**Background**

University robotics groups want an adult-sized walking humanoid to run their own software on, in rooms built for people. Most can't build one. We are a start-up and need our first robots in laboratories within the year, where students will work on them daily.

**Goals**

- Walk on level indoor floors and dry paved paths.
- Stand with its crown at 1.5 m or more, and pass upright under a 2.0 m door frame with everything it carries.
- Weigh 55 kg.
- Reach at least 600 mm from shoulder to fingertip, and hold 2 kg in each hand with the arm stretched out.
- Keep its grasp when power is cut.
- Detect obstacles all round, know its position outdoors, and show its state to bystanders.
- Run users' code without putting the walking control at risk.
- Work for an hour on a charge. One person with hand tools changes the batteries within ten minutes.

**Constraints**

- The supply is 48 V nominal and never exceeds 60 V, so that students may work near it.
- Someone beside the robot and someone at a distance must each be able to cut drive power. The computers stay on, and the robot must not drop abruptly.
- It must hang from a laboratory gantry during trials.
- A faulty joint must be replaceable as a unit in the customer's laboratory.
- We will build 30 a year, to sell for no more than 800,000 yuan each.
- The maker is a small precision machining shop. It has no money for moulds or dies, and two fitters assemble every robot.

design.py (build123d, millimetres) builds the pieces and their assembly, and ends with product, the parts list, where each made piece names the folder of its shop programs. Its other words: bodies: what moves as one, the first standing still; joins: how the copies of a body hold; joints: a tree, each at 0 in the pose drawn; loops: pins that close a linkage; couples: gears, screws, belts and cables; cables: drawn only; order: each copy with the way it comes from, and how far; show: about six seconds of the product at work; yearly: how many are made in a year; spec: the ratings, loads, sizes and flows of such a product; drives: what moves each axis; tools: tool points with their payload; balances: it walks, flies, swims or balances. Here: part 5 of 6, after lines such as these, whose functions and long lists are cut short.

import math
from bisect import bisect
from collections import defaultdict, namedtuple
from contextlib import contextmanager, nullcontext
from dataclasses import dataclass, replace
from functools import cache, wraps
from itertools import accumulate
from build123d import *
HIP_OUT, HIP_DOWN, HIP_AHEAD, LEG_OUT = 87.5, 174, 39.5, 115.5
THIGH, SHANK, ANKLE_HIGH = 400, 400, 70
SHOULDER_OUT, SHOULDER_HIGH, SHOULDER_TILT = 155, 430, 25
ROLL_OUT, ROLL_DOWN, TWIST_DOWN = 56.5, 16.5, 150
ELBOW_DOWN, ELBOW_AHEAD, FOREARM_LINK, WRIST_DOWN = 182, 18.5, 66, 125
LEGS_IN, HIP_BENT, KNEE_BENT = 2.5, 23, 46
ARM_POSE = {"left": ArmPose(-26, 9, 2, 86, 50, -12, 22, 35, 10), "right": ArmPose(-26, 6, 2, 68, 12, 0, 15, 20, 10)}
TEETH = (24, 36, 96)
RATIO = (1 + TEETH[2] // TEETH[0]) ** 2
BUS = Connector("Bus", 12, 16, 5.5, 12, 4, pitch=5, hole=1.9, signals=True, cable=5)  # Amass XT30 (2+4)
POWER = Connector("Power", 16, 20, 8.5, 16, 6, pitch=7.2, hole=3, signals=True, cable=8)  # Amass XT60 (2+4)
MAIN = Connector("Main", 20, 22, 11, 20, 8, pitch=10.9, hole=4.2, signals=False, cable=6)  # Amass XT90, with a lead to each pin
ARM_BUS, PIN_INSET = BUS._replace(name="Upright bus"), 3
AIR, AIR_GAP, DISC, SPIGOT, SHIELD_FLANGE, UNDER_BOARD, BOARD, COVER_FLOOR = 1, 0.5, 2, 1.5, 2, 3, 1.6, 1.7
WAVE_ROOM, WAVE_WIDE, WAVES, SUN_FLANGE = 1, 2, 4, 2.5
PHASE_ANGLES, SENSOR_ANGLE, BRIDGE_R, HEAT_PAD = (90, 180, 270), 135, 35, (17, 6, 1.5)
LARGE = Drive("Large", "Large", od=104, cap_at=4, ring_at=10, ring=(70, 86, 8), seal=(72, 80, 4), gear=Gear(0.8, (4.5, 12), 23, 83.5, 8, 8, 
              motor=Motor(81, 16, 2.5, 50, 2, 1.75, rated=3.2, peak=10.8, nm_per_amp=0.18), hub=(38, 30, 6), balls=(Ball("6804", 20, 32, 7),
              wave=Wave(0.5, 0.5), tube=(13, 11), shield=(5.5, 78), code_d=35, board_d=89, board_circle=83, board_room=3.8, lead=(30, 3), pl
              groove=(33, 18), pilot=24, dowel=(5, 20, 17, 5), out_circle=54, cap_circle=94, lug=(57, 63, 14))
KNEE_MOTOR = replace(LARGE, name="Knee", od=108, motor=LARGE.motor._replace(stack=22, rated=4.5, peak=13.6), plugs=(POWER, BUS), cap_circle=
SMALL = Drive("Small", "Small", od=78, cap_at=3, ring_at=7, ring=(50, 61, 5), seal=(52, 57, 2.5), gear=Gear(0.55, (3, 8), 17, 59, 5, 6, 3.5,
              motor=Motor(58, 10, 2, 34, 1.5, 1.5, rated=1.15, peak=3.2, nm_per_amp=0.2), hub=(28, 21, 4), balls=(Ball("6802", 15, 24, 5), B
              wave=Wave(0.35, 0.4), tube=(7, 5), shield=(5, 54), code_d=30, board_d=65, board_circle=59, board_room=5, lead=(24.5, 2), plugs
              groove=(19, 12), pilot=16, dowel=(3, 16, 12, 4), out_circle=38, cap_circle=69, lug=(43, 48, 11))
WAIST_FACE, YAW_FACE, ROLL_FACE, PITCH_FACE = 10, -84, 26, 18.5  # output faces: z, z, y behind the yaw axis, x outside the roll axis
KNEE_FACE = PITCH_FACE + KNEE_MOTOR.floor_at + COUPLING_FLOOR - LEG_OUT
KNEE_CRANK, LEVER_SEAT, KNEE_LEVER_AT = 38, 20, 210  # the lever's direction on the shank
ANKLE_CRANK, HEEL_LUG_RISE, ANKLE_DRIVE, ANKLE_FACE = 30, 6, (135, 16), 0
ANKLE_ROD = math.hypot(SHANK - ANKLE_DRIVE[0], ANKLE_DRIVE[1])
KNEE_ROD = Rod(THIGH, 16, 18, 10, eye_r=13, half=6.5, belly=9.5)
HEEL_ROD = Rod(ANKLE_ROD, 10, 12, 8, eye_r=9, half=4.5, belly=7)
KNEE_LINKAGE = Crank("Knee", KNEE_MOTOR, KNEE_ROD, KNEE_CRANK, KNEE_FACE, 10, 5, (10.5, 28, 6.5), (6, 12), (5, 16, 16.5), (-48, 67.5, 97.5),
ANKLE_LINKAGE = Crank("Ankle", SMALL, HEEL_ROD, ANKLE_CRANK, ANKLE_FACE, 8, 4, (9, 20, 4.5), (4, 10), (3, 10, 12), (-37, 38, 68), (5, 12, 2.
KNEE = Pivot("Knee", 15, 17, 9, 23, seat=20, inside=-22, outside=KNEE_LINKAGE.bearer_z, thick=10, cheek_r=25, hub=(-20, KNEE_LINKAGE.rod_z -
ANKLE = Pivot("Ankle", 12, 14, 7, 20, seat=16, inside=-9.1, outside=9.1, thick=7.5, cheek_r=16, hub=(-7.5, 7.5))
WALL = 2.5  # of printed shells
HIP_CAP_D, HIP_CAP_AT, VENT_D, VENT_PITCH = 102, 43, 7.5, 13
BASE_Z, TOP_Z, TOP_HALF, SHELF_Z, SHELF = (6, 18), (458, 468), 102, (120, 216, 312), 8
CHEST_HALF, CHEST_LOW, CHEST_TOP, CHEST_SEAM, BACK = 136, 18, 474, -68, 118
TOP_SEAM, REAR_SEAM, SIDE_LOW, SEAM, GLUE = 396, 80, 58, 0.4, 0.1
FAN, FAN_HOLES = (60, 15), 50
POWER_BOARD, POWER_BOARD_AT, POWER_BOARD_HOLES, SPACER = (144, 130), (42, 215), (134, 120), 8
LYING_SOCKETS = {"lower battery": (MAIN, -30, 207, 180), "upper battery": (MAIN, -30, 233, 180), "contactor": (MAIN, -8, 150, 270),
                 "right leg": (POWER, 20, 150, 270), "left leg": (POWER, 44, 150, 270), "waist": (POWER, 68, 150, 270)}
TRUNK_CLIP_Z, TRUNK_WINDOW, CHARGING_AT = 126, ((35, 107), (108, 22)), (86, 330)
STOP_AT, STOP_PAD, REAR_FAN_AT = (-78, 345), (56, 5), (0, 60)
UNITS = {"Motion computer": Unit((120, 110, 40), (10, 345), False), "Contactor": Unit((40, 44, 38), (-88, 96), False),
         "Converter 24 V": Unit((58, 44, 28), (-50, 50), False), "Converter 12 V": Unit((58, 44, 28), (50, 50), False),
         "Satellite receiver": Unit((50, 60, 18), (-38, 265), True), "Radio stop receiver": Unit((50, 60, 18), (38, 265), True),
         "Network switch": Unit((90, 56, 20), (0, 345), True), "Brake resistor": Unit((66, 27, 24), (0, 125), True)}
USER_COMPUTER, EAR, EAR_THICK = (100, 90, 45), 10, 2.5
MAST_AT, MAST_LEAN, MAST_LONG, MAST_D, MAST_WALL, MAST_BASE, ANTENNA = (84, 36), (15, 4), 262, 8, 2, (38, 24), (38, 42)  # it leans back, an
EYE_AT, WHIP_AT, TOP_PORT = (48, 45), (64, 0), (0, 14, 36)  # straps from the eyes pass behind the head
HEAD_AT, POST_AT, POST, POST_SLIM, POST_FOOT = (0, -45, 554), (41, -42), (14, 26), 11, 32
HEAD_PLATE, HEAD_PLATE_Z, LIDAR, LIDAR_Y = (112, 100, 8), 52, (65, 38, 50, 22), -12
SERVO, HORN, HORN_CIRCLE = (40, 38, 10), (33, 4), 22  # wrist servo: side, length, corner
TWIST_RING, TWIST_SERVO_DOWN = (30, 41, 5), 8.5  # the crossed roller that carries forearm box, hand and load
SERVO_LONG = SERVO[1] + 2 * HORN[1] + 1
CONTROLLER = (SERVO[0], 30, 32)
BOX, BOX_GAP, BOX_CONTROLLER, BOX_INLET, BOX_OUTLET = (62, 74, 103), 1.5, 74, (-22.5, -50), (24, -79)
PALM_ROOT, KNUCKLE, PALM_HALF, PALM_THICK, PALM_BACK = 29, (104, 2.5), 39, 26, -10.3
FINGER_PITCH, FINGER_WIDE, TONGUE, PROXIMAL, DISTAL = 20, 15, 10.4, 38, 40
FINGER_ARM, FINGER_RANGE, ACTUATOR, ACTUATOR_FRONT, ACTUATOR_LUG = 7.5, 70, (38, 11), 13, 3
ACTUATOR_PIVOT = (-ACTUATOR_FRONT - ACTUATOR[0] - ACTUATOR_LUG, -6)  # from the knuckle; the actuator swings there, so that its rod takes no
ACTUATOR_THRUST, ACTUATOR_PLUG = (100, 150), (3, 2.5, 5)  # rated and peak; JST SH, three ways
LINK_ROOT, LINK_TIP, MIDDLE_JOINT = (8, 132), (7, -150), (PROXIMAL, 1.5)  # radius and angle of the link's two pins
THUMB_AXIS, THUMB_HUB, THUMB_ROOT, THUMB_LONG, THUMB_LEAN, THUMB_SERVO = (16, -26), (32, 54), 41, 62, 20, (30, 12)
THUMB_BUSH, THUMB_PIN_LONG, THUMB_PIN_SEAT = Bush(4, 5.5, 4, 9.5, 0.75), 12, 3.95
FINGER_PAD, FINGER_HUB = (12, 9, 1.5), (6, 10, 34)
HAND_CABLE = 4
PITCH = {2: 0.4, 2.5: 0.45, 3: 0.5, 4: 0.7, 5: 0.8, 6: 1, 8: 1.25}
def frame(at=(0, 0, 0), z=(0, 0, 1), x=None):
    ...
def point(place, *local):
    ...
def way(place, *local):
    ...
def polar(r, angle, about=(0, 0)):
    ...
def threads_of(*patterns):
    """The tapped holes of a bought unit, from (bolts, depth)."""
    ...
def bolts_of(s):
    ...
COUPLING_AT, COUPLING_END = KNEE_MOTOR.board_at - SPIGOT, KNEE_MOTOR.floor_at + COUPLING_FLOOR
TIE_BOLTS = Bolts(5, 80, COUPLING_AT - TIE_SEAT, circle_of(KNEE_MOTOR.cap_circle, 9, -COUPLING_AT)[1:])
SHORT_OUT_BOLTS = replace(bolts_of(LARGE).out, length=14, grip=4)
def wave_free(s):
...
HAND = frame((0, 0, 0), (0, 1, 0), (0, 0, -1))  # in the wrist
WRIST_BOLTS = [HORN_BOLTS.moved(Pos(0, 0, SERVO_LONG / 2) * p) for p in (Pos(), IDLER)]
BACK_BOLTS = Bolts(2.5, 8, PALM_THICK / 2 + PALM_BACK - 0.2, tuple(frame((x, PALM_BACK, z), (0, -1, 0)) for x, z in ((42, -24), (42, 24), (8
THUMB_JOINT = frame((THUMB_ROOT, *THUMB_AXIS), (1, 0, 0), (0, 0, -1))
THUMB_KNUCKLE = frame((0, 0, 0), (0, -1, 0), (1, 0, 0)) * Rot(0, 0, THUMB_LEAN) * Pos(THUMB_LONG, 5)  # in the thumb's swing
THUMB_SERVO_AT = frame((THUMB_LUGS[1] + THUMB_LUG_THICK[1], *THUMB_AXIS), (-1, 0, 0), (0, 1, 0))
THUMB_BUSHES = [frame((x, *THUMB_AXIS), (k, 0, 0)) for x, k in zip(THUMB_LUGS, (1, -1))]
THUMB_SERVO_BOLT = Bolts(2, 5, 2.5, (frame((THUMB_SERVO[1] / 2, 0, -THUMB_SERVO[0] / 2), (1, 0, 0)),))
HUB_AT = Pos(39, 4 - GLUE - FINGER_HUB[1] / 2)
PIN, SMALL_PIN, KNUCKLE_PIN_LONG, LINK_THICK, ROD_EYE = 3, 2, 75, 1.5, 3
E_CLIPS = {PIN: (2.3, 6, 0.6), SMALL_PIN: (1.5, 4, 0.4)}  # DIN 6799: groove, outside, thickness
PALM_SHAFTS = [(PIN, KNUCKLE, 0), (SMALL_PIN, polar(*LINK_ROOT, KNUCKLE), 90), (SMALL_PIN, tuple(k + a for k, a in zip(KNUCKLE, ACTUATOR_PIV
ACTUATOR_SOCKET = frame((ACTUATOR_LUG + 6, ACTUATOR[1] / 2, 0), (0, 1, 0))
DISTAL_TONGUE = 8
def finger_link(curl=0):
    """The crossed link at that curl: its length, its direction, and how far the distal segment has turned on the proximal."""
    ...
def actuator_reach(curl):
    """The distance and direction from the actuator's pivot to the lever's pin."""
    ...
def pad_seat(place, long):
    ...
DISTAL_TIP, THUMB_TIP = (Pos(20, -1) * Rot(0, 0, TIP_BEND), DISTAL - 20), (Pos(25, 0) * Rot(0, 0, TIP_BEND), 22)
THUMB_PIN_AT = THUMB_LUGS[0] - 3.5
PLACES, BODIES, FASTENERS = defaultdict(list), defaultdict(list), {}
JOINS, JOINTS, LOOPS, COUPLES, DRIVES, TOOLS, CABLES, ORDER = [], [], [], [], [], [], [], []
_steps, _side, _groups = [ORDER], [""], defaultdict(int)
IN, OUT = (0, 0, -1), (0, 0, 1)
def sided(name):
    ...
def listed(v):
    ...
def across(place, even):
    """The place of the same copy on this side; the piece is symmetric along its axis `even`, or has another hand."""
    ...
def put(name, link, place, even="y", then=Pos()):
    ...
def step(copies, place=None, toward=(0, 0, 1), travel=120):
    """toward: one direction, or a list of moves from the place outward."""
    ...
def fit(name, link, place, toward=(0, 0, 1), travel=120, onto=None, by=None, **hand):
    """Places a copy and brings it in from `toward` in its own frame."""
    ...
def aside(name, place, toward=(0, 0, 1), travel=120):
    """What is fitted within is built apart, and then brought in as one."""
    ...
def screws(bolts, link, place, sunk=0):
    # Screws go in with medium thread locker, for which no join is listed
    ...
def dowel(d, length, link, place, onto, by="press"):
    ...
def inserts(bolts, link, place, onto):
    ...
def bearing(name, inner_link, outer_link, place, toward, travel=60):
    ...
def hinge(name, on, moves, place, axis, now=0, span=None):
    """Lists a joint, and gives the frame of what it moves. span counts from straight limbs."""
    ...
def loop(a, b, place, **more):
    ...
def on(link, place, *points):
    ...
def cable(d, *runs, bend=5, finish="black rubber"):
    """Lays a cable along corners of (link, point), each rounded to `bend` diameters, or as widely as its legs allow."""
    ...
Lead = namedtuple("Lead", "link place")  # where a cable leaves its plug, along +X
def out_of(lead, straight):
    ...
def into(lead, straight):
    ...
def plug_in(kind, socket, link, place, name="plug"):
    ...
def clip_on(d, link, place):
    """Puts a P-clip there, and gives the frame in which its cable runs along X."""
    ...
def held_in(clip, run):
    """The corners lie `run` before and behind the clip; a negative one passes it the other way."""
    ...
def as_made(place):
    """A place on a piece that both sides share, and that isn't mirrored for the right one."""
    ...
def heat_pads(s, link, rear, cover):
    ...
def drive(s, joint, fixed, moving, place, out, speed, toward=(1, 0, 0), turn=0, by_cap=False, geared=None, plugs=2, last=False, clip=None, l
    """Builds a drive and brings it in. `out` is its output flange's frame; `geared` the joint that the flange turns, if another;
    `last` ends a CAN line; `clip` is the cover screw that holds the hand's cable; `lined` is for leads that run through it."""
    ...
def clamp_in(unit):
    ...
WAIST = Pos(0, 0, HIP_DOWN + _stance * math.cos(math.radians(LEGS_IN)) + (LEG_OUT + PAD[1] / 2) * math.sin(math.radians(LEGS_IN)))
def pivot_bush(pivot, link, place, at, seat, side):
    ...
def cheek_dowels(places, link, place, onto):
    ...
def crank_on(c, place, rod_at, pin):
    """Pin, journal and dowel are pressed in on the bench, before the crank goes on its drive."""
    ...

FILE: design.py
def rod_on(c, name, far_link, rod_at, crank_at, link, frame_at):
    """The rod goes over its two pins, and the cheek and the bearer over the crank."""
    with aside(f"{name} rod", rod_at, travel=40):
        bar = fit(f"{name.capitalize()} rod", f"{name} rod", rod_at)
        for x in (0, c.rod.long):
            fit(f"{name.capitalize()} rod bush", f"{name} rod", rod_at * Pos(x, 0), travel=20, onto=bar, by="press")
    loop(f"{name} rod", far_link, rod_at * Pos(c.rod.long, 0))
    fit(f"{c.name} crank cheek", f"{c.name.lower()} crank", crank_at, travel=30)
    screws(crank_cheek_bolt(c), f"{c.name.lower()} crank", crank_at)
    with aside("bearer", frame_at, travel=30):
        bearer = fit(f"{c.name} bearer", link, frame_at)
        fit(f"{c.name} bush", link, frame_at * bearer_face(c), travel=15, onto=bearer, by="press")
    screws(bearer_bolts(c), link, frame_at)


def shell_on(name, link, place, side, *threaded, **hand):
    with aside("shell", place, (0, 0, side), 110) if threaded else nullcontext():
        shell = fit(f"Left {'outer' if side > 0 else 'inner'} {name} shell", link, place, (0, 0, side), 110, **hand)
        for bolts in threaded:
            inserts(bolts, link, place, shell)


def screwed_clip(d, link, place):
    clip = clip_on(d, link, place)
    screws(CLIP_BOLT, link, place)
    return clip

def leg(feed):
    ankle_up, big = KNEE_BENT - HIP_BENT, bolts_of(LARGE)
    yaw = hinge("hip yaw", "pelvis", "hip yaw link", WAIST * Pos(HIP_OUT, 0, -HIP_DOWN), (0, 0, 1), 0, (-25, 25))
    roll = hinge("hip roll", "hip yaw link", "hip roll link", yaw * Pos(0, -HIP_AHEAD), (0, -1, 0), -LEGS_IN, (-25, 25))
    thigh = hinge("hip pitch", "hip roll link", "thigh", roll * frame((LEG_OUT, 0, 0), (1, 0, 0), (0, 0, -1)), IN, HIP_BENT, (-40, 100))
    shank = hinge("knee", "thigh", "shank", thigh * Pos(THIGH, 0), OUT, KNEE_BENT, (0, 120))
    foot = hinge("ankle", "shank", "foot", shank * Pos(SHANK, 0), IN, ankle_up, (-30, 50))
    knee_crank = hinge("knee crank", "thigh", "knee crank", thigh * Pos(0, 0, KNEE_FACE), OUT, KNEE_BENT + KNEE_LEVER_AT)
    knee_rod = hinge("knee rod", "knee crank", "knee rod", thigh * Pos(*polar(KNEE_CRANK, KNEE_BENT + KNEE_LEVER_AT), KNEE_LINKAGE.rod_z), OUT)
    crank_at = 90 + HEEL_LUG_RISE - ankle_up
    ankle_crank = hinge("ankle crank", "shank", "ankle crank", shank * ANKLE_DRIVE_AT, IN, -crank_at)
    heel_rod = hinge("heel rod", "ankle crank", "heel rod", shank * Pos(*polar(ANKLE_CRANK, crank_at, ANKLE_DRIVE), ANKLE_LINKAGE.rod_z), IN, math.degrees(math.asin(ANKLE_DRIVE[1] / ANKLE_ROD)))
    cradle_at = roll * frame((PITCH_FACE, 0, 0), (1, 0, 0), (0, -1, 0))
    knee_at = thigh * KNEE_DRIVE
    coupling_out = knee_at * Pos(0, 0, -COUPLING_END)

    yaw_drive = drive(LARGE, "hip yaw", "pelvis", "hip yaw link", WAIST * YAW_DRIVES[0], yaw * YAW_OUTPUT, 400, turn=-60)
    clamp_in(yaw_drive)
    fit("Yaw bracket", "hip yaw link", yaw, IN, 40, even="x")
    screws(big.out, "hip yaw link", yaw * YAW_OUTPUT)
    roll_drive = drive(LARGE, "hip roll", "hip yaw link", "hip roll link", yaw * ROLL_DRIVE, cradle_at * ROLL_OUTPUT, 400, turn=-120)
    clamp_in(roll_drive)
    fit("Roll cradle", "hip roll link", cradle_at, (1, 0, 0), 120)
    screws(big.out, "hip roll link", cradle_at * ROLL_OUTPUT)
    pitch_drive = drive(LARGE, "hip pitch", "hip roll link", "thigh", cradle_at, coupling_out, 500, turn=-60)
    clamp_in(pitch_drive)
    with aside("knee coupling", knee_at, travel=60):
        heat_pads(KNEE_MOTOR, "thigh", knee_at, fit("Knee coupling", "thigh", knee_at))
    screws(SHORT_OUT_BOLTS, "thigh", coupling_out)
    knee_drive = drive(KNEE_MOTOR, "knee", "thigh", "knee crank", knee_at, knee_crank, 500, OUT, by_cap=True, geared="knee crank")
    knee_drive.plug_up()
    fit("Left inner thigh shell", "thigh", thigh, travel=110, then=NESTED.inverse())
    with aside("thigh frame", thigh, travel=100):
        thigh_frame = fit("Left thigh frame", "thigh", thigh)
        fit("Large lip seal", "thigh", knee_at, IN, 15, thigh_frame, "press")
        pivot_bush(KNEE, "thigh", thigh, THIGH, thigh_frame, -1)
        cheek_dowels(CHEEK_DOWELS[KNEE] + bearer_dowels(KNEE_LINKAGE), "thigh", thigh, thigh_frame)
        clips = [screwed_clip(BUS.cable, "thigh", thigh * p) for p in THIGH_CLIPS]
    screws(TIE_BOLTS, "thigh", knee_at)
    crank_on(KNEE_LINKAGE, knee_crank, knee_rod, "Knee rod pin")

    with aside("shank", shank, travel=110):
        shank_frame, ankle_axis, heel = fit("Left shank frame", "shank", shank), shank * Pos(*ANKLE_DRIVE), heel_rod * Pos(HEEL_ROD.long, 0)
        fit("Knee pin", "shank", shank, IN, 70, shank_frame, "press")
        fit("Knee lever pin", "shank", knee_rod * Pos(KNEE_ROD.long, 0), travel=40, onto=shank_frame, by="press")
        pivot_bush(ANKLE, "shank", shank, SHANK, shank_frame, -1)
        cheek_dowels([*CHEEK_DOWELS[ANKLE], LEVER_DOWEL * Pos(0, 0, -0.5), *(Pos(*ANKLE_DRIVE) * p for p in bearer_dowels(ANKLE_LINKAGE))], "shank", shank, shank_frame)
        clips.append(screwed_clip(BUS.cable, "shank", shank * SHANK_CLIP))
        ankle_drive = drive(SMALL, "ankle", "shank", "ankle crank", shank * ANKLE_DRIVE_AT, ankle_crank, 450, IN, by_cap=True, geared="ankle crank", plugs=1, last=True)
        screws(bolts_of(SMALL).mount, "shank", shank * ANKLE_DRIVE_AT)
        crank_on(ANKLE_LINKAGE, ankle_crank, heel_rod, "Heel rod pin")
        with aside("foot", foot, travel=50):
            blade = fit("Foot", "foot", foot, even="z")
            fit("Ankle pin", "foot", foot, IN, 40, blade, "press")
            fit("Heel lever pin", "foot", heel, travel=30, onto=blade, by="press")
            for y in PADS_AT:
                fit("Sole pad", "foot", foot * pad_place(y), travel=20, onto=blade, by="glue")
                screws(PAD_BOLTS, "foot", foot * pad_place(y))
        with aside("ankle cheek", shank, travel=30):
            pivot_bush(ANKLE, "shank", shank, SHANK, fit("Ankle cheek", "shank", shank), 1)
        screws(ANKLE_CHEEK_BOLTS, "shank", shank)
        rod_on(ANKLE_LINKAGE, "heel", "foot", heel_rod, ankle_crank, "shank", ankle_axis)
        fit("Heel washer", "foot", heel * Pos(0, 0, HEEL_PIN_ENDS[1]), travel=15)
        screws(HEEL_BOLT, "foot", heel)
        fit("Heel washer", "foot", heel * Pos(0, 0, HEEL_PIN_ENDS[0]) * Rot(180, 0, 0), travel=15)
        fit("Heel nut", "foot", heel * HEEL_BOLT.places[0] * Rot(180, 0, 0), travel=15)
    rod_on(KNEE_LINKAGE, "knee", "shank", knee_rod, knee_crank, "thigh", thigh)
    fit("Left lever cheek", "shank", shank, travel=30)
    screws(LEVER_BOLTS, "shank", shank)
    with aside("knee cheek", thigh, travel=40):
        pivot_bush(KNEE, "thigh", thigh, THIGH, fit("Left knee cheek", "thigh", thigh), 1)
    screws(KNEE_CHEEK_BOLTS, "thigh", thigh)
    shell_on("thigh", "thigh", thigh, 1, THIGH_SHELL_BOLTS, HIP_CAP_BOLTS, then=NESTED.inverse())
    screws(THIGH_SHELL_BOLTS, "thigh", thigh, 20)
    fit("Hip cap", "thigh", thigh * Pos(0, 0, HIP_CAP_AT), travel=20)
    screws(HIP_CAP_BOLTS, "thigh", thigh)
    shell_on("shank", "shank", shank, -1, SHANK_SHELL_BOLTS)
    shell_on("shank", "shank", shank, 1)
    screws(SHANK_SHELL_BOLTS, "shank", shank)
    leg_cables(yaw, roll, thigh, shank, feed, yaw_drive.leads, roll_drive.leads, pitch_drive.leads, knee_drive.leads, ankle_drive.leads, clips)


# ---------------------------------------------------------------- Arms and hands
def linear_actuator(name, link, knuckle, curl, roll=0):
    """Gives its two copies, and their frames."""
    (long, slant), swung = actuator_reach(curl), f"{name} actuator"
    case_at = hinge(swung, link, swung, knuckle * Pos(*ACTUATOR_PIVOT), OUT, slant) * Rot(roll, 0, 0)
    rod_at = case_at * Pos(long, 0)
    JOINTS.append({"name": sided(f"{name} rod"), "type": "slide", "on": sided(swung), "moves": sided(f"{name} rod"), "at": listed(rod_at.position), "axis": listed(way(case_at, 1, 0, 0)),
                   "range": [actuator_reach(end)[0] - long for end in (0, FINGER_RANGE)]})
    pair = [put("Finger actuator case", swung, case_at, "z"), put("Finger actuator rod", f"{name} rod", rod_at, "z")]
    step(pair)
    loop(name, f"{name} rod", rod_at)
    rated, peak = (math.floor(thrust * FINGER_ARM * math.cos(math.radians(FINGER_RANGE / 2)) / 10) / 100 for thrust in ACTUATOR_THRUST)
    DRIVES.append({"joint": sided(name), "by": pair, "rated": rated, "peak": peak, "speed": 90, "brake": False})
    return *pair, case_at, rod_at


def actuator_plug(name, case, case_at):
    fit("Actuator plug", f"{name} actuator", case_at * ACTUATOR_SOCKET, travel=8, onto=case, by="press")  # plugged by hand
    return Lead(f"{name} actuator", case_at * ACTUATOR_SOCKET * Pos(0, 0, ACTUATOR_PLUG[1]))


def spring_pin(d, length, link, place, onto):
    fit(f"Spring pin {d:g}x{length:g}", link, place * Pos(0, 0, -length / 2), travel=length + 6, onto=onto, by="press")


def fingertip_on(name, link, place, tip):
    segment_copy = fit(name, link, place, (1, 0, 0), 30, even="z")
    fit("Finger pad", link, place * pad_seat(*tip), travel=10, onto=segment_copy, by="glue")
    return segment_copy


def finger(name, knuckle, curl):
    _, link_at, bent = finger_link(curl)
    proximal = hinge(name, "hand", name, knuckle, OUT, curl, (0, FINGER_RANGE))
    distal = hinge(f"{name} tip", name, f"{name} tip", proximal * Pos(*MIDDLE_JOINT), OUT, bent)
    link = hinge(f"{name} link", "hand", f"{name} link", knuckle * Pos(*polar(*LINK_ROOT)), OUT, link_at)
    loop(f"{name} link", f"{name} tip", distal * Pos(*polar(*LINK_TIP)))
    with aside("finger", knuckle, (0, -1, 0), 45):
        case, rod, case_at, rod_at = linear_actuator(name, "hand", knuckle, curl)
        actuator_plug(name, case, case_at)
        first = fit("Proximal segment", name, proximal, (1, 0, 0), 30, even="z")
        dowel(SMALL_PIN, 10, f"{name} rod", rod_at * Pos(0, 0, -5), rod)
        with aside("fingertip", link, (1, 0, 0), 60):
            second = fingertip_on("Distal segment", f"{name} tip", distal, DISTAL_TIP)
            fit("Finger link", f"{name} link", link * Pos(0, 0, -LINK_THICK / 2), (-1, 0, 0), 20)
            spring_pin(SMALL_PIN, DISTAL_TONGUE, f"{name} tip", distal * Pos(*polar(*LINK_TIP)), second)
        spring_pin(PIN, 14, name, distal, first)


def hand(palm_at, pose):
    palm = fit("Left palm", "hand", palm_at, even="z")
    inserts(BACK_BOLTS, "hand", palm_at, palm)
    fit("Finger hub", "hand", palm_at * HUB_AT, (0, -1, 0), 20, palm, "glue")
    for place in THUMB_BUSHES:
        fit("Thumb bush", "hand", palm_at * place, [(0, 0, 8), (20, 0, 0)], onto=palm, by="press")
    swing = hinge("thumb swing", "hand", "thumb base", palm_at * THUMB_JOINT, OUT, pose.thumb_swing, (0, 90))
    knuckle = swing * THUMB_KNUCKLE
    tip = hinge("thumb", "thumb base", "thumb", knuckle, OUT, pose.thumb_curl, (0, FINGER_RANGE))
    with aside("thumb", palm_at, (0, 0.5, -1), 50):
        base = fit("Thumb base", "thumb base", knuckle, even="z")
        with aside("thumb tip", knuckle, (1, 0, 0), 80):
            case, rod, case_at, rod_at = linear_actuator("thumb", "thumb base", knuckle, pose.thumb_curl, 180)
            fingertip_on("Thumb segment", "thumb", tip, THUMB_TIP)
            dowel(SMALL_PIN, 10, "thumb rod", rod_at * Pos(0, 0, -5), rod)
        spring_pin(PIN, 16, "thumb base", knuckle, base)
        spring_pin(SMALL_PIN, 16, "thumb base", knuckle * Pos(*ACTUATOR_PIVOT), base)
        thumb_lead = actuator_plug("thumb", case, case_at)
    FASTENERS[pin := f"Dowel {THUMB_BUSH.bore}x{THUMB_PIN_LONG}"] = f"ISO2338 {THUMB_BUSH.bore}x{THUMB_PIN_LONG}"
    fit(pin, "thumb base", swing * Pos(0, 0, THUMB_PIN_AT - THUMB_ROOT), IN, THUMB_PIN_LONG + 3, base, "press")
    servo_at = palm_at * THUMB_SERVO_AT
    pair = [put("Thumb servo case", "hand", servo_at), put("Thumb servo shaft", "thumb base", swing * Pos(0, 0, THUMB_SERVO_AT.position.X - THUMB_ROOT) * Rot(180, 0, 0))]
    step(pair, servo_at, IN, 60)
    screws(THUMB_SERVO_BOLT, "hand", servo_at)
    DRIVES.append({"joint": sided("thumb swing"), "by": pair, "rated": 0.4, "peak": 0.8, "speed": 120, "brake": False})
    for name, z in FINGERS.items():
        finger(name, palm_at * Pos(*KNUCKLE, z), pose.curl)
    for d, at, slot in PALM_SHAFTS:
        fit(f"Dowel {d}x{KNUCKLE_PIN_LONG}", "hand", palm_at * Pos(*at), travel=KNUCKLE_PIN_LONG + 5, even="z")
        FASTENERS[clip := f"E-clip {E_CLIPS[d][0]}"] = f"DIN6799 {E_CLIPS[d][0]}"
        fit(clip, "hand", palm_at * Pos(*at, -E_CLIPS[d][2] / 2) * Rot(0, 0, slot + 180), (-1, 0, 0), 12)
    fit("Hand back", "hand", palm_at, (0, -1, 0), 20, even="z")
    screws(BACK_BOLTS, "hand", palm_at)
    finger_cables(palm_at, thumb_lead)
    TOOLS.append({"on": palm, "at": listed(point(palm_at, 90, 25, 0)), "payload_kg": 2})


def wrist_servo(joint, case_link, horn_link, case_at, horn_at, toward):
    pair = [put("Wrist servo case", case_link, case_at), put("Wrist servo horn", horn_link, horn_at)]
    step(pair, case_at, toward, 60)
    DRIVES.append({"joint": sided(joint), "by": pair, "rated": 4, "peak": 7, "speed": 220, "brake": False})


def cradle_on(name, link, place, toward):
    middle = Pos(0, 0, -SMALL.groove[0])
    return fit(name, link, place * middle, toward, 60, even="z", then=middle.inverse())


def arm(pose, pitch, pitch_drive, torso_clip, arm_feed, hand_feed):
    b = bolts_of(SMALL)
    roll = hinge("shoulder roll", "shoulder", "shoulder link", pitch * Pos(ROLL_OUT, 0, -ROLL_DOWN) * Rot(0, SHOULDER_TILT, 0), (0, -1, 0), pose.roll, (-10, 120))
    upper = hinge("arm twist", "shoulder link", "upper arm", roll * Pos(0, 0, -TWIST_DOWN), OUT, pose.twist, (-90, 90))
    elbow = hinge("elbow", "upper arm", "forearm link", upper * Pos(0, -ELBOW_AHEAD, -ELBOW_DOWN), (-1, 0, 0), pose.elbow, (0, 120))
    box = hinge("forearm twist", "forearm link", "forearm", elbow * WRIST_FLANGE, OUT, pose.forearm, (-90, 90))
    wrist = hinge("wrist", "forearm", "hand", box * Pos(0, 0, -WRIST_DOWN), (0, 1, 0), pose.wrist, (-60, 60))

    cradle_on("Shoulder cradle", "shoulder", pitch * ROLL_DRIVE_ARM, (1, 0, 0))
    screws(b.out, "shoulder", pitch * ROLL_DRIVE_ARM * PITCH_OUTPUT_ARM)
    roll_drive = drive(SMALL, "shoulder roll", "shoulder", "shoulder link", pitch * ROLL_DRIVE_ARM, roll * ROLL_OUTPUT_ARM, 180, clip=0)
    clamp_in(roll_drive)
    fit("Shoulder link", "shoulder link", roll, (0, -1, 0), 30, even="x")
    screws(b.out, "shoulder link", roll * ROLL_OUTPUT_ARM)
    twist_drive = drive(SMALL, "arm twist", "shoulder link", "upper arm", roll * TWIST_DRIVE, upper * TWIST_OUTPUT, 180, turn=90, clip=1)
    clamp_in(twist_drive)
    fit("Upper arm", "upper arm", upper, IN, 30)
    screws(TWIST_BOLTS, "upper arm", upper * TWIST_OUTPUT)
    cradle_on("Elbow cradle", "upper arm", upper * ELBOW_DRIVE, (1, 0, 0))
    screws(ARM_BOLTS, "upper arm", upper)
    elbow_drive = drive(SMALL, "elbow", "upper arm", "forearm link", upper * ELBOW_DRIVE, elbow * ELBOW_OUTPUT, 180, turn=-90, plugs=1, last=True, clip=1)
    clamp_in(elbow_drive)
    with aside("forearm", elbow, [(-5, 0, 0), (0, 0, -100)]):
        fit("Forearm link", "forearm link", elbow)
        with aside("twist bearing", box, IN, 20):
            fit("Twist housing", "forearm", box)
            bearing("Forearm crossed roller", "forearm link", "forearm", box * TWIST_SERVO, OUT, 20)
            fit("Twist bearing cap", "forearm", box, travel=20)
            screws(TWIST_CAP_BOLTS, "forearm", box)
        wrist_servo("forearm twist", "forearm", "forearm link", box * TWIST_SERVO, elbow * WRIST_FLANGE * TWIST_SERVO, IN)
        screws(FLANGE_BOLTS, "forearm link", elbow * WRIST_FLANGE * TWIST_SERVO)
        for turn in (0, 180):
            half = box * Rot(0, 0, turn)
            screws(TWIST_SERVO_BOLT, "forearm", half, 3)
            fit("Forearm shell", "forearm", half, (1, 0, 0), 50)
            if not turn:
                fit("Inlet grommet", "forearm", box * as_made(INLET_AT), travel=15)
                fit("Hand controller", "forearm", box * CONTROLLER_AT, (-1, 0, 0), 60)
                wrist_servo("wrist", "forearm", "hand", box * BEND_SERVO, wrist * HAND * Pos(0, 0, SERVO_LONG / 2), (-1, 0, 0))
            screws(SHELL_BOLTS, "forearm", half)
            for unit in (CONTROLLER_AT, BEND_SERVO):
                screws(CASE_BOLTS, "forearm", half * unit)
        with aside("hand", wrist, IN, 60):
            hand(wrist * HAND, pose)
        for bolts in WRIST_BOLTS:
            screws(bolts, "hand", wrist * HAND)
    screws(b.out, "forearm link", elbow * ELBOW_OUTPUT, 16)
    arm_cables(pitch, roll, upper, elbow, box, wrist * HAND, arm_feed, hand_feed, torso_clip, (pitch_drive, roll_drive, twist_drive, elbow_drive))


# ---------------------------------------------------------------- Torso and head
@contextmanager
def on_the(side):
    _side.append(side)
    yield
    _side.pop()


def bolted_unit(name, link, place, bolts, travel=60):
    fit(name, link, place, travel=travel)
    screws(bolts, link, place)


def on_panel(name, nut, place):
    fit(name, "torso", place, travel=50)
    fit(nut, "torso", place, IN, 50)


def chest(torso):
    front = (0, -1, 0)
    with aside("chest", torso, front, 150):
        strips = fit("Chest frame", "torso", torso)
        inserts(replace(CHEST_BOLTS, places=CHEST_BOLTS.places[:2]), "torso", torso, strips)
        with aside("chest panel", torso, front, 120):
            panel = fit("Chest panel", "torso", torso)
            inserts(replace(CHEST_BOLTS, places=CHEST_BOLTS.places[2:]), "torso", torso, panel)
            for name, place in (("Display", DISPLAY_AT), ("Light bar", LIGHT_BAR_AT), ("Speaker", SPEAKER_PLACE)):
                fit(name, "torso", torso * place * Pos(0, 0, -GLUE), IN, 25, panel, "glue")
            inserts(FAN_BOLTS, "torso", torso * CHEST_FAN_AT, panel)
            bolted_unit("Fan", "torso", torso * CHEST_FAN_AT, FAN_BOLTS, 30)
        with aside("chest hood", torso, (0, -1, 0.6), 100):
            hood = fit("Chest hood", "torso", torso)
            fit("Chest window", "torso", torso * CHEST_WINDOW_AT, travel=20, onto=hood, by="glue")
            fit("Depth camera", "torso", torso * CHEST_CAMERA_AT, (0, -1, 0), 50)
            screws(CAMERA_BOLTS, "torso", torso * CHEST_CAMERA_AT)
        flanks = [fit(name, "torso", torso, (s, -1, 0), 40) for name, s in (("Left chest flank", 1), ("Right chest flank", -1))]
        JOINS.extend([shell, strips, "glue"] for shell in (panel, hood, *flanks))
    screws(CHEST_BOLTS, "torso", torso)


def head(place):
    with aside("lidar", place, travel=80):
        fit("Head plate", "torso", place)
        fit("Lidar", "torso", place * LIDAR_AT, travel=30)
        screws(LIDAR_BOLTS, "torso", place * LIDAR_AT)
    screws(NECK_BOLTS, "torso", place)
    with aside("head", place, travel=80):
        shell = fit("Head shell", "torso", place)
        inserts(HEAD_BOLTS, "torso", place, shell)
        fit("Grille", "torso", place * GRILLE_AT, travel=30, onto=shell, by="glue")
        fit("Depth camera", "torso", place * HEAD_CAMERA_AT, (0, 1, 0), 50)
        screws(CAMERA_BOLTS, "torso", place * HEAD_CAMERA_AT)
        fit("Visor", "torso", place, travel=50, onto=shell, by="glue")
        with aside("head hood", place, travel=60):
            inserts(HOOD_BOLTS, "torso", place, fit("Head hood", "torso", place))
        screws(HOOD_BOLTS, "torso", place)
        for at in EAR_CAP_AT:
            fit("Ear cap", "torso", place * at, travel=20, onto=shell, by="glue")
    screws(HEAD_BOLTS, "torso", place, HEAD_PLATE_Z)

def robot():
    fit("Pelvis", "pelvis", WAIST)
    torso = hinge("waist", "pelvis", "torso", WAIST, OUT, 0, (-135, 135))
    with aside("waist", torso, travel=60):
        fit("Torso base", "torso", torso)
        waist_drive = drive(LARGE, "waist", "torso", "pelvis", torso * WAIST_DRIVE, WAIST * WAIST_DRIVE, 300, IN, by_cap=True, plugs=1, last=True, lined=True)
        screws(bolts_of(LARGE).mount, "torso", torso * WAIST_DRIVE)
    screws(bolts_of(LARGE).out, "pelvis", WAIST * WAIST_DRIVE)
    with aside("junction", WAIST, IN, 50):
        junction = fit("Hip junction", "pelvis", WAIST * JUNCTION_AT)
        fit("Sensor converter", "pelvis", WAIST * IMU_SUPPLY_AT, travel=15, onto=junction, by="glue")
    screws(JUNCTION_BOLTS, "pelvis", WAIST)
    bolted_unit("Inertial unit", "pelvis", WAIST * IMU_AT, ear_bolts(IMU[0]))
    for side in ARM_POSE:
        with on_the(side):
            leg([plug_in(POWER, junction, "pelvis", WAIST * LEG_SOCKET), screwed_clip(POWER.cable, "pelvis", WAIST * PELVIS_CLIP)])
    fit("Pelvis cover", "pelvis", WAIST, (0, -1, 0), 60)
    screws(PELVIS_COVER_BOLTS, "pelvis", WAIST)

    fit("Rear bulkhead", "torso", torso * bulkhead_place(1), IN, 60)
    screws(base_bolts(1), "torso", torso)
    for z in SHELF_Z:
        fit("Shelf", "torso", torso * Pos(0, 0, z), (0, -1, 0), 140)
        screws(shelf_bolts(1, z), "torso", torso)
    bolted_unit("User computer", "torso", torso * USER_COMPUTER_AT, ear_bolts(USER_COMPUTER[0]))
    shoulders = {}
    for side, pose in ARM_POSE.items():
        with on_the(side):
            pitch = hinge("shoulder pitch", "torso", "shoulder", torso * PITCH_JOINT, (-1, 0, 0), pose.pitch, (-60, 170))
            fit("Shoulder mount", "torso", torso * PITCH_DRIVE, (0, 1, 0), 140)
            screws(mount_bolts(1), "torso", torso)
            unit = drive(SMALL, "shoulder pitch", "torso", "shoulder", torso * PITCH_DRIVE, pitch * ROLL_DRIVE_ARM * PITCH_OUTPUT_ARM, 180, turn=-90)
            clamp_in(unit)
            shoulders[side] = pitch, unit
    with aside("top plate", torso, travel=60):
        fit("Top plate", "torso", torso)
        for s in (1, -1):
            fit("Neck post", "torso", torso * Pos(s * POST_AT[0], POST_AT[1], TOP_Z[1]), travel=20)
        screws(POST_BOLTS, "torso", torso)
    screws(top_bolts(1), "torso", torso)
    fit("Front bulkhead", "torso", torso * bulkhead_place(-1), travel=60)
    for bolts in (base_bolts(-1), top_bolts(-1), mount_bolts(-1), mount_bolts(-1, -1), *(shelf_bolts(-1, z) for z in SHELF_Z)):
        screws(bolts, "torso", torso)
    for front in (True, False):
        for name, unit in ((name, u) for name, u in UNITS.items() if u.front == front):
            bolted_unit(name, "torso", torso * on_bulkhead(unit.at, front), ear_bolts(unit.size[0], 6))
        if front:
            chest(torso)
    step([put("Spacer", "torso", torso * p) for p in SPACER_BOLTS.places + TRUNK_CLIP_BOLTS.places], torso * POWER_BOARD_FOOT, travel=20)
    with aside("power board", torso, (0, 1, 0), 60):
        pcb = fit("Power board", "torso", torso * POWER_BOARD_FOOT * Pos(0, 0, SPACER))
        sockets = {name: fit(f"{kind.name} socket", "torso", torso * at, OUT if name in LYING_SOCKETS else (1, 0, 0), 15, pcb, "solder") for name, (kind, at) in power_sockets().items()}
    screws(POWER_BOARD_BOLTS, "torso", torso)
    feeds = {name: plug_in(BUS if kind is ARM_BUS else kind, sockets[name], "torso", torso * at) for name, (kind, at) in power_sockets().items()}
    trunk_clips = [screwed_clip(POWER.cable, "torso", torso * p * Pos(0, 0, SPACER)) for p in TRUNK_CLIP_BOLTS.places]
    for side in ARM_POSE:
        with on_the(side):
            shoulders[side] += (screwed_clip(HAND_CABLE, "torso", torso * HAND_CLIP),)
    with aside("dock", torso * DOCK_AT, travel=30):
        fit("Battery dock", "torso", torso * DOCK_AT)
        for place in DOCK_PLUGS:
            bolted_unit("Battery plug", "torso", torso * place, DOCK_PLUG_BOLTS, 20)
    screws(DOCK_BOLTS, "torso", torso)
    with aside("main switch", torso * MAIN_SWITCH_AT, travel=40):
        fit("Switch guard", "torso", torso * MAIN_SWITCH_AT)
        on_panel("Main switch", "Panel nut", torso * MAIN_SWITCH_AT)
    screws(GUARD_BOLTS, "torso", torso)
    for place in BATTERY_AT:
        fit("Battery", "torso", torso * place, (1, 0, 0), 300)
    step([put("Battery latch", "torso", torso * p) for p in LATCH_BOLTS.places], torso, (1, 0, 0), 30)
    screws(LATCH_BOLTS, "torso", torso)
    fit("Left side cover", "torso", torso, (1, 0, 0), 70, then=SIDE_LEAN.inverse())
    fit("Right side cover", "torso", torso, (-1, 0, 0), 70, then=SIDE_LEAN.inverse())
    for s in (1, -1):
        screws(side_cover_bolts(s), "torso", torso)
    with aside("back cover", torso, (0, 1, 0), 80):
        cover = fit("Back cover", "torso", torso)
        inserts(FAN_BOLTS, "torso", torso * REAR_FAN_PLACE, cover)
        bolted_unit("Fan", "torso", torso * REAR_FAN_PLACE, FAN_BOLTS, 40)
        on_panel("Stop button", "Stop button nut", torso * STOP_PLACE)
        on_panel("Charging inlet", "Panel nut", torso * CHARGING_PLACE)
    screws(REAR_COVER_BOLTS, "torso", torso)
    with aside("top cover", torso, travel=230):
        fit("Top cover", "torso", torso)
        step([put("Port grommet", "torso", torso * p) for p in ARM_PORTS], torso, travel=15)
    screws(TOP_COVER_BOLTS, "torso", torso)
    step([put("Lifting eye", "torso", torso * p) for p in EYE_BOLTS.places], torso, travel=30)
    fit("Whip antenna", "torso", torso * WHIP_BOLT.places[0], travel=30)
    foot = fit("Mast foot", "torso", torso * Pos(*MAST_AT, TOP_Z[1]), travel=30)
    screws(MAST_BOLTS, "torso", torso)
    head(torso * HEAD)
    mast = fit("Mast", "torso", torso * MAST, travel=50, onto=foot, by="glue")
    fit("Satellite antenna", "torso", torso * MAST * Pos(0, 0, MAST_LONG), travel=30, onto=mast, by="glue")
    torso_cables(torso, feeds, trunk_clips, *waist_drive.leads)
    for side, pose in ARM_POSE.items():
        with on_the(side):
            arm(pose, *shoulders[side], *(feeds[f"{side} {name}"]._replace(place=across(feeds[f"{side} {name}"].place, "y")) for name in ("arm", "hand")))


# ================================================================ Cables
LOOSE = 20  # the bend of a free loop, in diameters
HARNESS, UNDER_HARNESS = BACK - WALL - 6.5, BACK - WALL - 12  # the y of the two layers in which the torso's harness lies behind the boards


def leg_cables(yaw, roll, thigh, shank, feed, yaw_leads, roll_leads, pitch_leads, knee_leads, ankle_leads, clips):
    d, (plug, clip) = POWER.cable, feed
    cable(d, out_of(plug, 25), on("pelvis", WAIST, (12, 40, -112)), held_in(clip, -42), on("pelvis", WAIST, (100, 128, -10)), into(yaw_leads[1], 40), bend=LOOSE)
    cable(d, out_of(yaw_leads[0], 52), on("pelvis", WAIST, (120, 140, -60)), on("hip yaw link", yaw, (-55, 175, 62), (-82, 158, 32)), into(roll_leads[0], 28), bend=LOOSE)
    cable(d, out_of(roll_leads[1], 28), on("hip roll link", roll, (-69, 100, 55), (-72, 35, 94)), into(pitch_leads[1], 44), bend=3.1)
    # The knee's cable loops round the front of the pitch drive, not through it
    cable(d, out_of(pitch_leads[0], 28), on("hip roll link", roll, (-68, -96, 45), (-72, -76, -36), (-22, -72, -52)), into(knee_leads[0], 36), bend=LOOSE)
    d, floor, along = BUS.cable, THIGH_BOTTOM - BUS.cable / 2 - 0.2, SHANK_BOTTOM - clip_eye(BUS.cable).Z
    knee, ankle = (thigh.inverse() * knee_leads[1].place).position, (shank.inverse() * ankle_leads[0].place).position
    cable(d, out_of(knee_leads[1], 23), on("thigh", thigh, (knee.X + 23, knee.Y, floor - 1)), held_in(clips[0], -16), held_in(clips[1], -16), on("thigh", thigh, (THIGH - 60, -5, floor), (THIGH, 0, floor)),
          on("shank", shank, (30, -8, floor), (44, -14, -26), (90, -30, -26)), held_in(clips[2], 27), on("shank", shank, (ankle.X + 15.5, ankle.Y, along)), into(ankle_leads[0], 15.5), bend=3.1)


def arm_cables(pitch, roll, upper, elbow, box, palm, arm_feed, hand_feed, torso_clip, drives):
    (pitch_in, pitch_out), roll_leads, twist_leads, elbow_leads = (unit.leads for unit in drives)
    (x, y), (_, roll_clip, twist_clip, elbow_clip) = ARM_PORT, (unit.clip for unit in drives)
    arm_x, hand_x = (feed.place.position.X for feed in (arm_feed, hand_feed))
    cable(5, out_of(arm_feed, 15.5), on("torso", WAIST, (arm_x, HARNESS, 300), (48, HARNESS, 372)), into(pitch_in, 62), bend=4)
    cable(5, out_of(pitch_out, 31), on("torso", WAIST, (x + 2, y, CHEST_TOP - 12), (x + 2, y, CHEST_TOP + 25)), on("shoulder", pitch, (22, 94, -4), (70, 92, -34), (116, 62, -22)), into(roll_leads[0], 24), bend=LOOSE)
    cable(5, out_of(roll_leads[1], 23), on("shoulder link", roll, (62, 58, -55), (70, 20, -80)), into(twist_leads[0], 24), bend=LOOSE)
    cable(5, out_of(twist_leads[1], 22), on("shoulder link", roll, (62, -22, -140)), on("upper arm", upper, (8, -54, -18), (-52, -22, -42), (-38, 48, -80), (38, 52, -125)),
          into(elbow_leads[0], 26), bend=LOOSE)
    wide, loop_out = (105, 100) if _side[-1] == "right" else (80, 115)
    inlet = as_made(INLET_AT).position
    cable(HAND_CABLE, out_of(hand_feed, 19), on("torso", WAIST, (hand_x, HARNESS, 300), (32, HARNESS, 412)), held_in(torso_clip, -24), on("torso", WAIST, (x - 3, y, CHEST_TOP - 6), (x - 3, y, CHEST_TOP + 75)),
          on("shoulder", pitch, (5, 135, 55), (8, 110, -40)), held_in(roll_clip, -24), on("shoulder link", roll, (62, 52, 45), (wide, 25, -25), (wide, 45, -100), (20, 72, -96)), held_in(twist_clip, -24),
          on("shoulder link", roll, (-62, -4, -150)), on("upper arm", upper, (-36, -52, -58), (48, -40, -72), (52, 12, -104)), held_in(elbow_clip, -22),
          on("forearm link", elbow, (loop_out, -60, -50), (loop_out, 0, -95)),
          on("forearm", box, inlet + Vector(40, 0), inlet, (0, inlet.Y, inlet.Z), *((0, math.copysign(out, inlet.Y), -BOX_CONTROLLER - 10) for out in (32, CONTROLLER[1] / 2))), bend=LOOSE)
    top, low = (s * CONTROLLER[2] / 2 - BOX_CONTROLLER for s in (1, -1))
    cable(2.5, on("forearm", box, (15.5, 12, top), (15.5, 12, HORN[1] + 0.5 - SERVO_LONG - TWIST_SERVO_DOWN)))
    cable(2.5, on("forearm", box, (0, 0, low), (0, 0, SERVO[0] / 2 - WRIST_DOWN)))
    hub = HUB_AT.position - Vector(0, FINGER_HUB[1] / 2)
    cable(2.8, on("forearm", box, (8, CONTROLLER[1] / 2, BOX_OUTLET[1]), (8, *BOX_OUTLET), (46, *BOX_OUTLET), (42, 10, -WRIST_DOWN)), on("hand", palm, hub - Vector(0, 26), hub), bend=LOOSE)


def finger_cables(palm, thumb):
    """Each actuator and the thumb's servo has three leads: supply, ground, and the serial line that takes its commands and gives back its position."""
    hub, top = HUB_AT.position.X + FINGER_HUB[0] / 2, HUB_AT.position + Vector(0, FINGER_HUB[1] / 2, -10)
    plug = KNUCKLE[0] + ACTUATOR_PIVOT[0] + ACTUATOR_SOCKET.position.X - ACTUATOR_PLUG[0] / 2
    for beside, colour in ((0.7, "red plastic"), (0, "white plastic"), (-0.7, "black plastic")):
        for z in FINGERS.values():
            corners = [(hub, 3, z / 3), (plug - 3, 3, z / 3), (plug - 3, 3, z)] if abs(z) > FINGER_PITCH else [(hub, 3, z / 2), (plug - 8, 3, z / 2), (plug - 4, 3, z)]
            cable(0.6, on("hand", palm * Pos(0, beside), *corners, (plug, 3, z)), finish=colour)
        cable(0.6, on("hand", palm * Pos(0, 0, beside), (hub, 3, 0), (52, 6, -4), (67, 7, -8), (67, 11, -15.5), (67, 11, THUMB_AXIS[1] + THUMB_SERVO[1] / 2)), finish=colour)
        cable(0.6, on(thumb.link, thumb.place * Pos(0, beside), (0, 0, 0), (0, 0, 12)), on("hand", palm * Pos(0, 0, beside), (26, 27, -16), top + Vector(0, 20), top), bend=LOOSE, finish=colour)


def torso_cables(torso, feeds, trunk_clips, waist_in):
    def run(d, *corners, **more):
        cable(d, on("torso", torso, *corners), **more)

    def feed(name, d, *corners):
        cable(d, out_of(feeds[name], Vector(corners[0]).Y - feeds[name].place.position.Y), on("torso", torso, *corners), bend=4)

    def face(name, x=0, z=0):
        """A point on a unit's outer face, or at half its depth on its side, top or bottom; x and z are shares of its half sizes."""
        size, at, front = UNITS[name]
        deep = size[2] / (2 if 1 in (abs(x), abs(z)) else 1)
        return Vector(at[0] + x * size[0] / 2, (FRAME_FACE + deep) * (-1 if front else 1), at[1] + z * size[1] / 2)

    def via(end, *steps):
        """The corners that lead up to an end, each a step back from the next."""
        return list(accumulate(map(Vector, steps), initial=Vector(end)))[::-1]

    def behind(end):
        return (end.X, HARNESS, end.Z), end

    level = FRAME_FACE + SPACER + BOARD + MAIN.high / 2
    for k, colour in ((1, "red plastic"), (-1, "black plastic")):
        pin = k * MAIN.pitch / 2
        for name, plug in zip(("lower battery", "upper battery"), DOCK_PLUGS):
            _, x, z, _ = LYING_SOCKETS[name]
            start, end = point(plug, -DOCK_PLUG[0] / 2, k * (MAIN.cable / 2 + 0.2), DOCK_PLUG[2] / 2), Vector(x - MAIN.plug, level, z + pin)
            run(MAIN.cable, start, (start.X, level, start.Z), (start.X + 31 + 2 * k, level, start.Z), *via(end, (-14, 0, 0)), bend=3.1, finish=colour)
        _, x, z, _ = LYING_SOCKETS["contactor"]
        stud = face("Contactor", 1)
        run(MAIN.cable, (x + pin, level, z - MAIN.plug), (x + pin, level, stud.Z - pin), (stud.X, level, stud.Z - pin), finish="red plastic")

    # Each leg has two fine-stranded, FEP-insulated 4 mm2 cores and a signal cable, which twist over the 150 mm from the bell mouth down through the liner, and end in the junction's terminals.
    power, signal, terminals, turn_at = 3.6, 1.8, JUNCTION_AT.position + Vector(0, JUNCTION[2]), TRUNK_WINDOW[0][1] + 2
    for clip, hand_x in zip(trunk_clips, (1, -1)):
        x, y, _ = (torso.inverse() * clip.place).position
        for d, at_clip, in_tube, colour in ((power, (-1.9, 0), (1.85, 1.85), "red plastic"), (power, (1.9, 0), (1.85, -1.85), "black plastic"), (signal, (0, 2.9), (3.9, 0), "grey plastic")):
            start, (u, v) = (x + at_clip[0], y + at_clip[1]), (hand_x * in_tube[0], in_tube[1])
            cable(d, on("torso", torso, (*start, LYING_SOCKETS["left leg"][2] - POWER.plug), (*start, turn_at + 1.1 * v), (u, v, turn_at - 1.1 * v)),
                  on("pelvis", WAIST, (u, v, terminals.Z - 2 * v), terminals + Vector(u, 0, -2 * v)), bend=3.5, finish=colour)
    supply_in, supply_out = point(IMU_SUPPLY_AT, 0, IMU_SUPPLY[1] / 2, 7), point(IMU_SUPPLY_AT, 1, 0, IMU_SUPPLY[2])
    lid, (_, y, z) = terminals.Z + JUNCTION[1] / 2, IMU_AT.position
    cable(signal, on("pelvis", WAIST, supply_in, (0, -30, supply_in.Z), (0, -30, lid)))
    cable(signal, on("pelvis", WAIST, (1, y, z), (1, supply_out.Y, z), supply_out))
    cable(signal, on("pelvis", WAIST, (-1, y, z), (-1, -25, z), (-1, -25, lid)), finish="grey plastic")
    cable(POWER.cable, out_of(feeds["waist"], 27), into(waist_in, 36), bend=4)
    feed("coil", 3, (20, HARNESS, 200), (-60, HARNESS, 160), *via(face("Contactor", 0.5, 1), (0, 0, 14)))
    feed("main switch", 4, (113, HARNESS - 2, 190), (110, HARNESS - 2, 125), (84, HARNESS - 20, 107), (82, 40, 107), *via(point(MAIN_SWITCH_AT, 0, 0, -28), (-20, 0, 0)))
    feed("converter 24", 5, (20, HARNESS, 130), (-45, HARNESS, 104), *behind(face("Converter 24 V")))
    feed("converter 12", 5, (70, HARNESS, 110), *behind(face("Converter 12 V")))
    feed("brake resistor", 5, (56, HARNESS, 135), (56, HARNESS, 101), (56, -72, 101), *via(face("Brake resistor", 1, 0.55), (23, 0, 0)))
    feed("rear fan", 2.5, (40, UNDER_HARNESS, 120), *via(point(REAR_FAN_PLACE, 0, 0, FAN[1] / 2) + Vector(15, 0, FAN[0] / 2), (0, 0, 14)))
    feed("chest fan", 2.5, (46, UNDER_HARNESS, 101), (30, -85, 101), point(CHEST_FAN_AT, 12, -FAN[0] / 2 - 14, FAN[1] / 2), point(CHEST_FAN_AT, 12, -FAN[0] / 2, FAN[1] / 2))
    feed("stop button", 3, (-60, HARNESS, 280), (STOP_AT[0], 72, 300), *via(point(STOP_PLACE, 0, 0, -34), (0, -13, 0)))
    feed("charging inlet", 4, (70, HARNESS, 255), (CHARGING_AT[0], 84, 295), *via(point(CHARGING_PLACE, 0, 0, -18), (0, -16, 0)))
    feed("motion computer", 4, *via(face("Motion computer", 0.25, -0.7), (0, 13, 0)))

    computer = USER_COMPUTER_AT.position.Z + USER_COMPUTER[2]
    feed("user computer", 3.5, (16, HARNESS, 412), *via((16, 34, computer), (0, 0, 47)))
    feed("network", 3, (-16, HARNESS, 412), *via(face("Network switch", -0.8, 1), (0, 0, 39)))
    feed("radio stop", 3, (104, UNDER_HARNESS, 345), (80, UNDER_HARNESS, 375), (56, 100, 424), (50, 40, 424), *via(face("Radio stop receiver", 0.85, 1), (0, 0, 129)))
    run(4, *via(face("Motion computer", -0.6, 1), (0, 0, 20))[::-1], *via(face("Network switch", -0.55, 1), (0, 0, 47)))
    run(4, *via((-12, -30, computer), (0, 0, 30))[::-1], *via(face("Network switch", -0.27, 1), (0, 0, 22)))
    run(3, *via((-42, -20, computer), (0, 0, 32))[::-1], *via(face("Satellite receiver", -0.85, 1), (0, 0, 102)))
    for x, place, deep in ((12, DISPLAY_AT, 6), (4, LIGHT_BAR_AT, 4), (-4, SPEAKER_PLACE, 10)):
        end, before = (point(place, 0, 0, -deep - GLUE - more) for more in (0, 22))
        run(3, (x, -30, computer), (x, -30, 394), (x, -90, 394), (x, -90, before.Z + 36), before, end)
    run(4, (38, -20, computer), (38, -20, 403), point(CHEST_CAMERA_AT, 38, 0, -20), point(CHEST_CAMERA_AT, 38, 0, 0))
    run(2.5, (*WHIP_AT, TOP_Z[1] - WHIP_BOLT.length), (*WHIP_AT, 440), (60, -40, 440), *via(face("Radio stop receiver", 0.7, 1), (0, 0, 145)))
    beside_mast = (point(MAST, 0, -y, z) for y, z in ((14, MAST_LONG - 10), (14, MAST_LONG - 35), (5.5, MAST_LONG - 70), (5.5, MAST_FOOT_HIGH + 30)))
    run(2.5, *beside_mast, (22, 26, 520), (22, 26, 446), (-56, 20, 446), (-56, -30, 438), *via(face("Satellite receiver", -0.7, 1), (0, 0, 143)))

    lidar = point(HEAD * LIDAR_AT, 0, -LIDAR[0] / 2, LIDAR[1] / 2)
    camera, head_y = point(HEAD * HEAD_CAMERA_AT, 38, 0, 0), HEAD_AT[1] + 36
    feed("lidar", 4, (64, UNDER_HARNESS, 405), (20, 100, 430), (14, TOP_PORT[1], 430), (14, TOP_PORT[1], 515), *via(lidar + Vector(8, 0), (0, 16, 0)))
    run(4, *via(face("Network switch", 0.5, 1), (0, 0, 47))[::-1], (-6, TOP_PORT[1], 420), (-6, TOP_PORT[1], 515), *via(lidar - Vector(8, 0), (0, 16, 0)))
    run(4, (24, 18, computer), (24, 18, 500), (18, head_y, 560), (12, head_y, camera.Z), *via(camera, (0, 26, 0)))


robot()

# ================================================================ Parts list
AL6061, AL7075, NYLON = "aluminium 6061-T6", "aluminium 7075-T6", "PA12"
BLACK, BRIGHT, SILVER, DYED, STEEL = "#1d1f24 anodised aluminium", "aluminium", "#c9cbce paint", "#25272c plastic", "steel"
PIECES = {}


def made(material, finish, *names):
    PIECES.update({name: {"folder": name.lower().replace(" ", "_"), "material": material, "finish": finish} for name in names})


def bought(name, sold_as, grams=None, finish=None, material=None, threads=None):
    more = {"grams": grams, "finish": finish, "material": material, "threads": threads}
    PIECES[name] = {"bought": sold_as, **{key: value for key, value in more.items() if value}}


def hands(*names):
    return [f"{side} {name}" for name in names for side in ("Left", "Right")]


def male(d, length, pitch=None, start=0):
    return {"male": True, "d": d, "pitch": pitch or PITCH[d], "from": [0, 0, start], "to": [0, 0, start - length]}


for s, grams in ((LARGE, (372, 135)), (KNEE_MOTOR, (492, 178)), (SMALL, (130, 53))):
    n, m = s.name, s.motor
    made(AL7075, BLACK, f"{n} housing")
    made(AL7075, BRIGHT, f"{n} rotor shaft")
    made(AL6061, BLACK, f"{n} end shield")
    made(AL6061, BRIGHT, f"{n} wire tube")
    made(NYLON, DYED, f"{n} plug keeper")
    made("FR4", "green plastic", f"{n} driver board")
    sold_as = f"frameless outer-rotor brushless motor {m.stator}x{m.stack} with winding thermistor, 48 V, {m.rated} N m rated, {m.peak} N m peak, {m.nm_per_amp} N m/A"
    bought(f"{n} stator", sold_as, grams[0], "copper")
    bought(f"{n} rotor", sold_as, grams[1], "blackened steel")
for s, grams in ((LARGE, (165, 450, 25, 52, 58, 5)), (SMALL, (58, 150, 11, 15, 17, 2))):
    n = s.name
    made(AL7075, BLACK, f"{n} output flange", f"{n} clamp")
    made(AL6061, BLACK, f"{n} bearing cap", f"{n} rear cover")
    reducer = f"two-stage planetary reducer {s.ring[1]}x{s.gear.long}, {RATIO}:1, module {s.gear.module}, " + "{}/{}/{} teeth".format(*TEETH)
    rollers = "crossed roller bearing {}x{}x{}".format(*s.ring)
    bought(f"{n} reducer ring", reducer, grams[0], STEEL)
    bought(f"{n} reducer carrier", reducer, grams[1], "blackened steel", threads=threads_of((bolts_of(s).carrier, carrier_thread(s))))
    bought(f"{n} reducer sun", reducer, grams[2], STEEL)
    bought(f"{n} crossed roller inner ring", rollers, grams[3], STEEL)
    bought(f"{n} crossed roller outer ring", rollers, grams[4], STEEL)
    bought(f"{n} lip seal", "shaft seal {:g}x{:g}x{:g}".format(*s.seal), grams[5], "black rubber", "rubber NBR")
    bought(f"{n} rotor magnet", f"two-track magnetic code ring {s.balls[1].bore}x{s.code_d} on a steel hub", 8 if s is LARGE else 6, "nickel")
    bought(f"{n} output magnet", f"two-track magnetic code ring {tube_step(s)}x{s.code_d} on a keyed aluminium clamp hub", 11 if s is LARGE else 8, "nickel", threads=threads_of((code_bolt(s), 6)))
    bought(f"{n} wave spring", f"wave spring washer for a {s.balls[0].od} mm bearing seat, {WAVES} waves, strip {WAVE_WIDE}x{s.wave.thick}, {wave_free(s):g} high when free", None, "blackened steel", "spring steel")
    bought(f"{n} retaining ring", f"retaining ring (circlip) without lugs for a {s.balls[1].od} mm bore, light series", None, "blackened steel", "spring steel")
    PIECES[f"{n} wave spring"]["flexible"] = PIECES[f"{n} retaining ring"]["flexible"] = True
    for ball in s.balls:
        for ring in ("inner", "outer"):
            bought(f"Bearing {ball.name} {ring} ring", f"BEARING {ball.name}")
for ring, grams in (("inner", 9), ("outer", 11)):
    bought(f"Forearm crossed roller {ring} ring", "crossed roller bearing {}x{}x{}".format(*TWIST_RING), grams, STEEL)
bought("Heat pad", "silicone gap pad {}x{}x{}, 6 W/mK".format(*HEAT_PAD), 0.5, "#7f96b4 rubber", "silicone")
for d in (HAND_CABLE, BUS.cable, POWER.cable):
    bought(f"Cable clip {d}", f"nylon P-clip for a {d} mm cable, M3", 0.5, DYED, "PA6")
for name, g in (("Port", PORT_GROMMET), ("Inlet", INLET_GROMMET)):
    bought(f"{name} grommet", f"split rubber grommet, bore {g.bore}, for a {g.hole} mm hole in a {WALL} mm wall", None, "black rubber", "rubber EPDM")
bought("Heel washer", "large washer ISO 7093 M5", None, "blackened steel", "mild steel S235")
bought("Heel nut", f"ISO4032 M{HEEL_BOLT.size}", finish="blackened steel")
for d, length in ((SMALL_PIN, DISTAL_TONGUE), (SMALL_PIN, 16), (PIN, 14), (PIN, 16)):  # drawn solid
    bought(f"Spring pin {d}x{length}", f"coiled spring pin ISO 8750 {d}x{length}", None, "stainless steel", "stainless spring steel 301")
for pivot, grams in ((KNEE, 5), (ANKLE, 3)):
    bought(f"{pivot.name} bush", f"PTFE-lined flanged bush {pivot.bore}x{pivot.od}x{pivot.long}", grams, "bronze")
for name, rod, grams in (("Knee", KNEE_ROD, 4), ("Heel", HEEL_ROD, 2)):
    bought(f"{name} rod bush", f"PTFE-lined bush {rod.pin}x{rod.bush}x{rod.wide}", grams, "bronze")
for name, standard in FASTENERS.items():  # cap screws are class 12.9, the others 10.9
    bought(name, standard, finish="blackened steel" if "crew" in name else None)
for d in (PIN, SMALL_PIN):  # longer than any standard dowel
    bought(f"Dowel {d}x{KNUCKLE_PIN_LONG}", f"ground stainless steel shaft {d}x{KNUCKLE_PIN_LONG} with a ring groove", None, "stainless steel", "stainless steel 304")
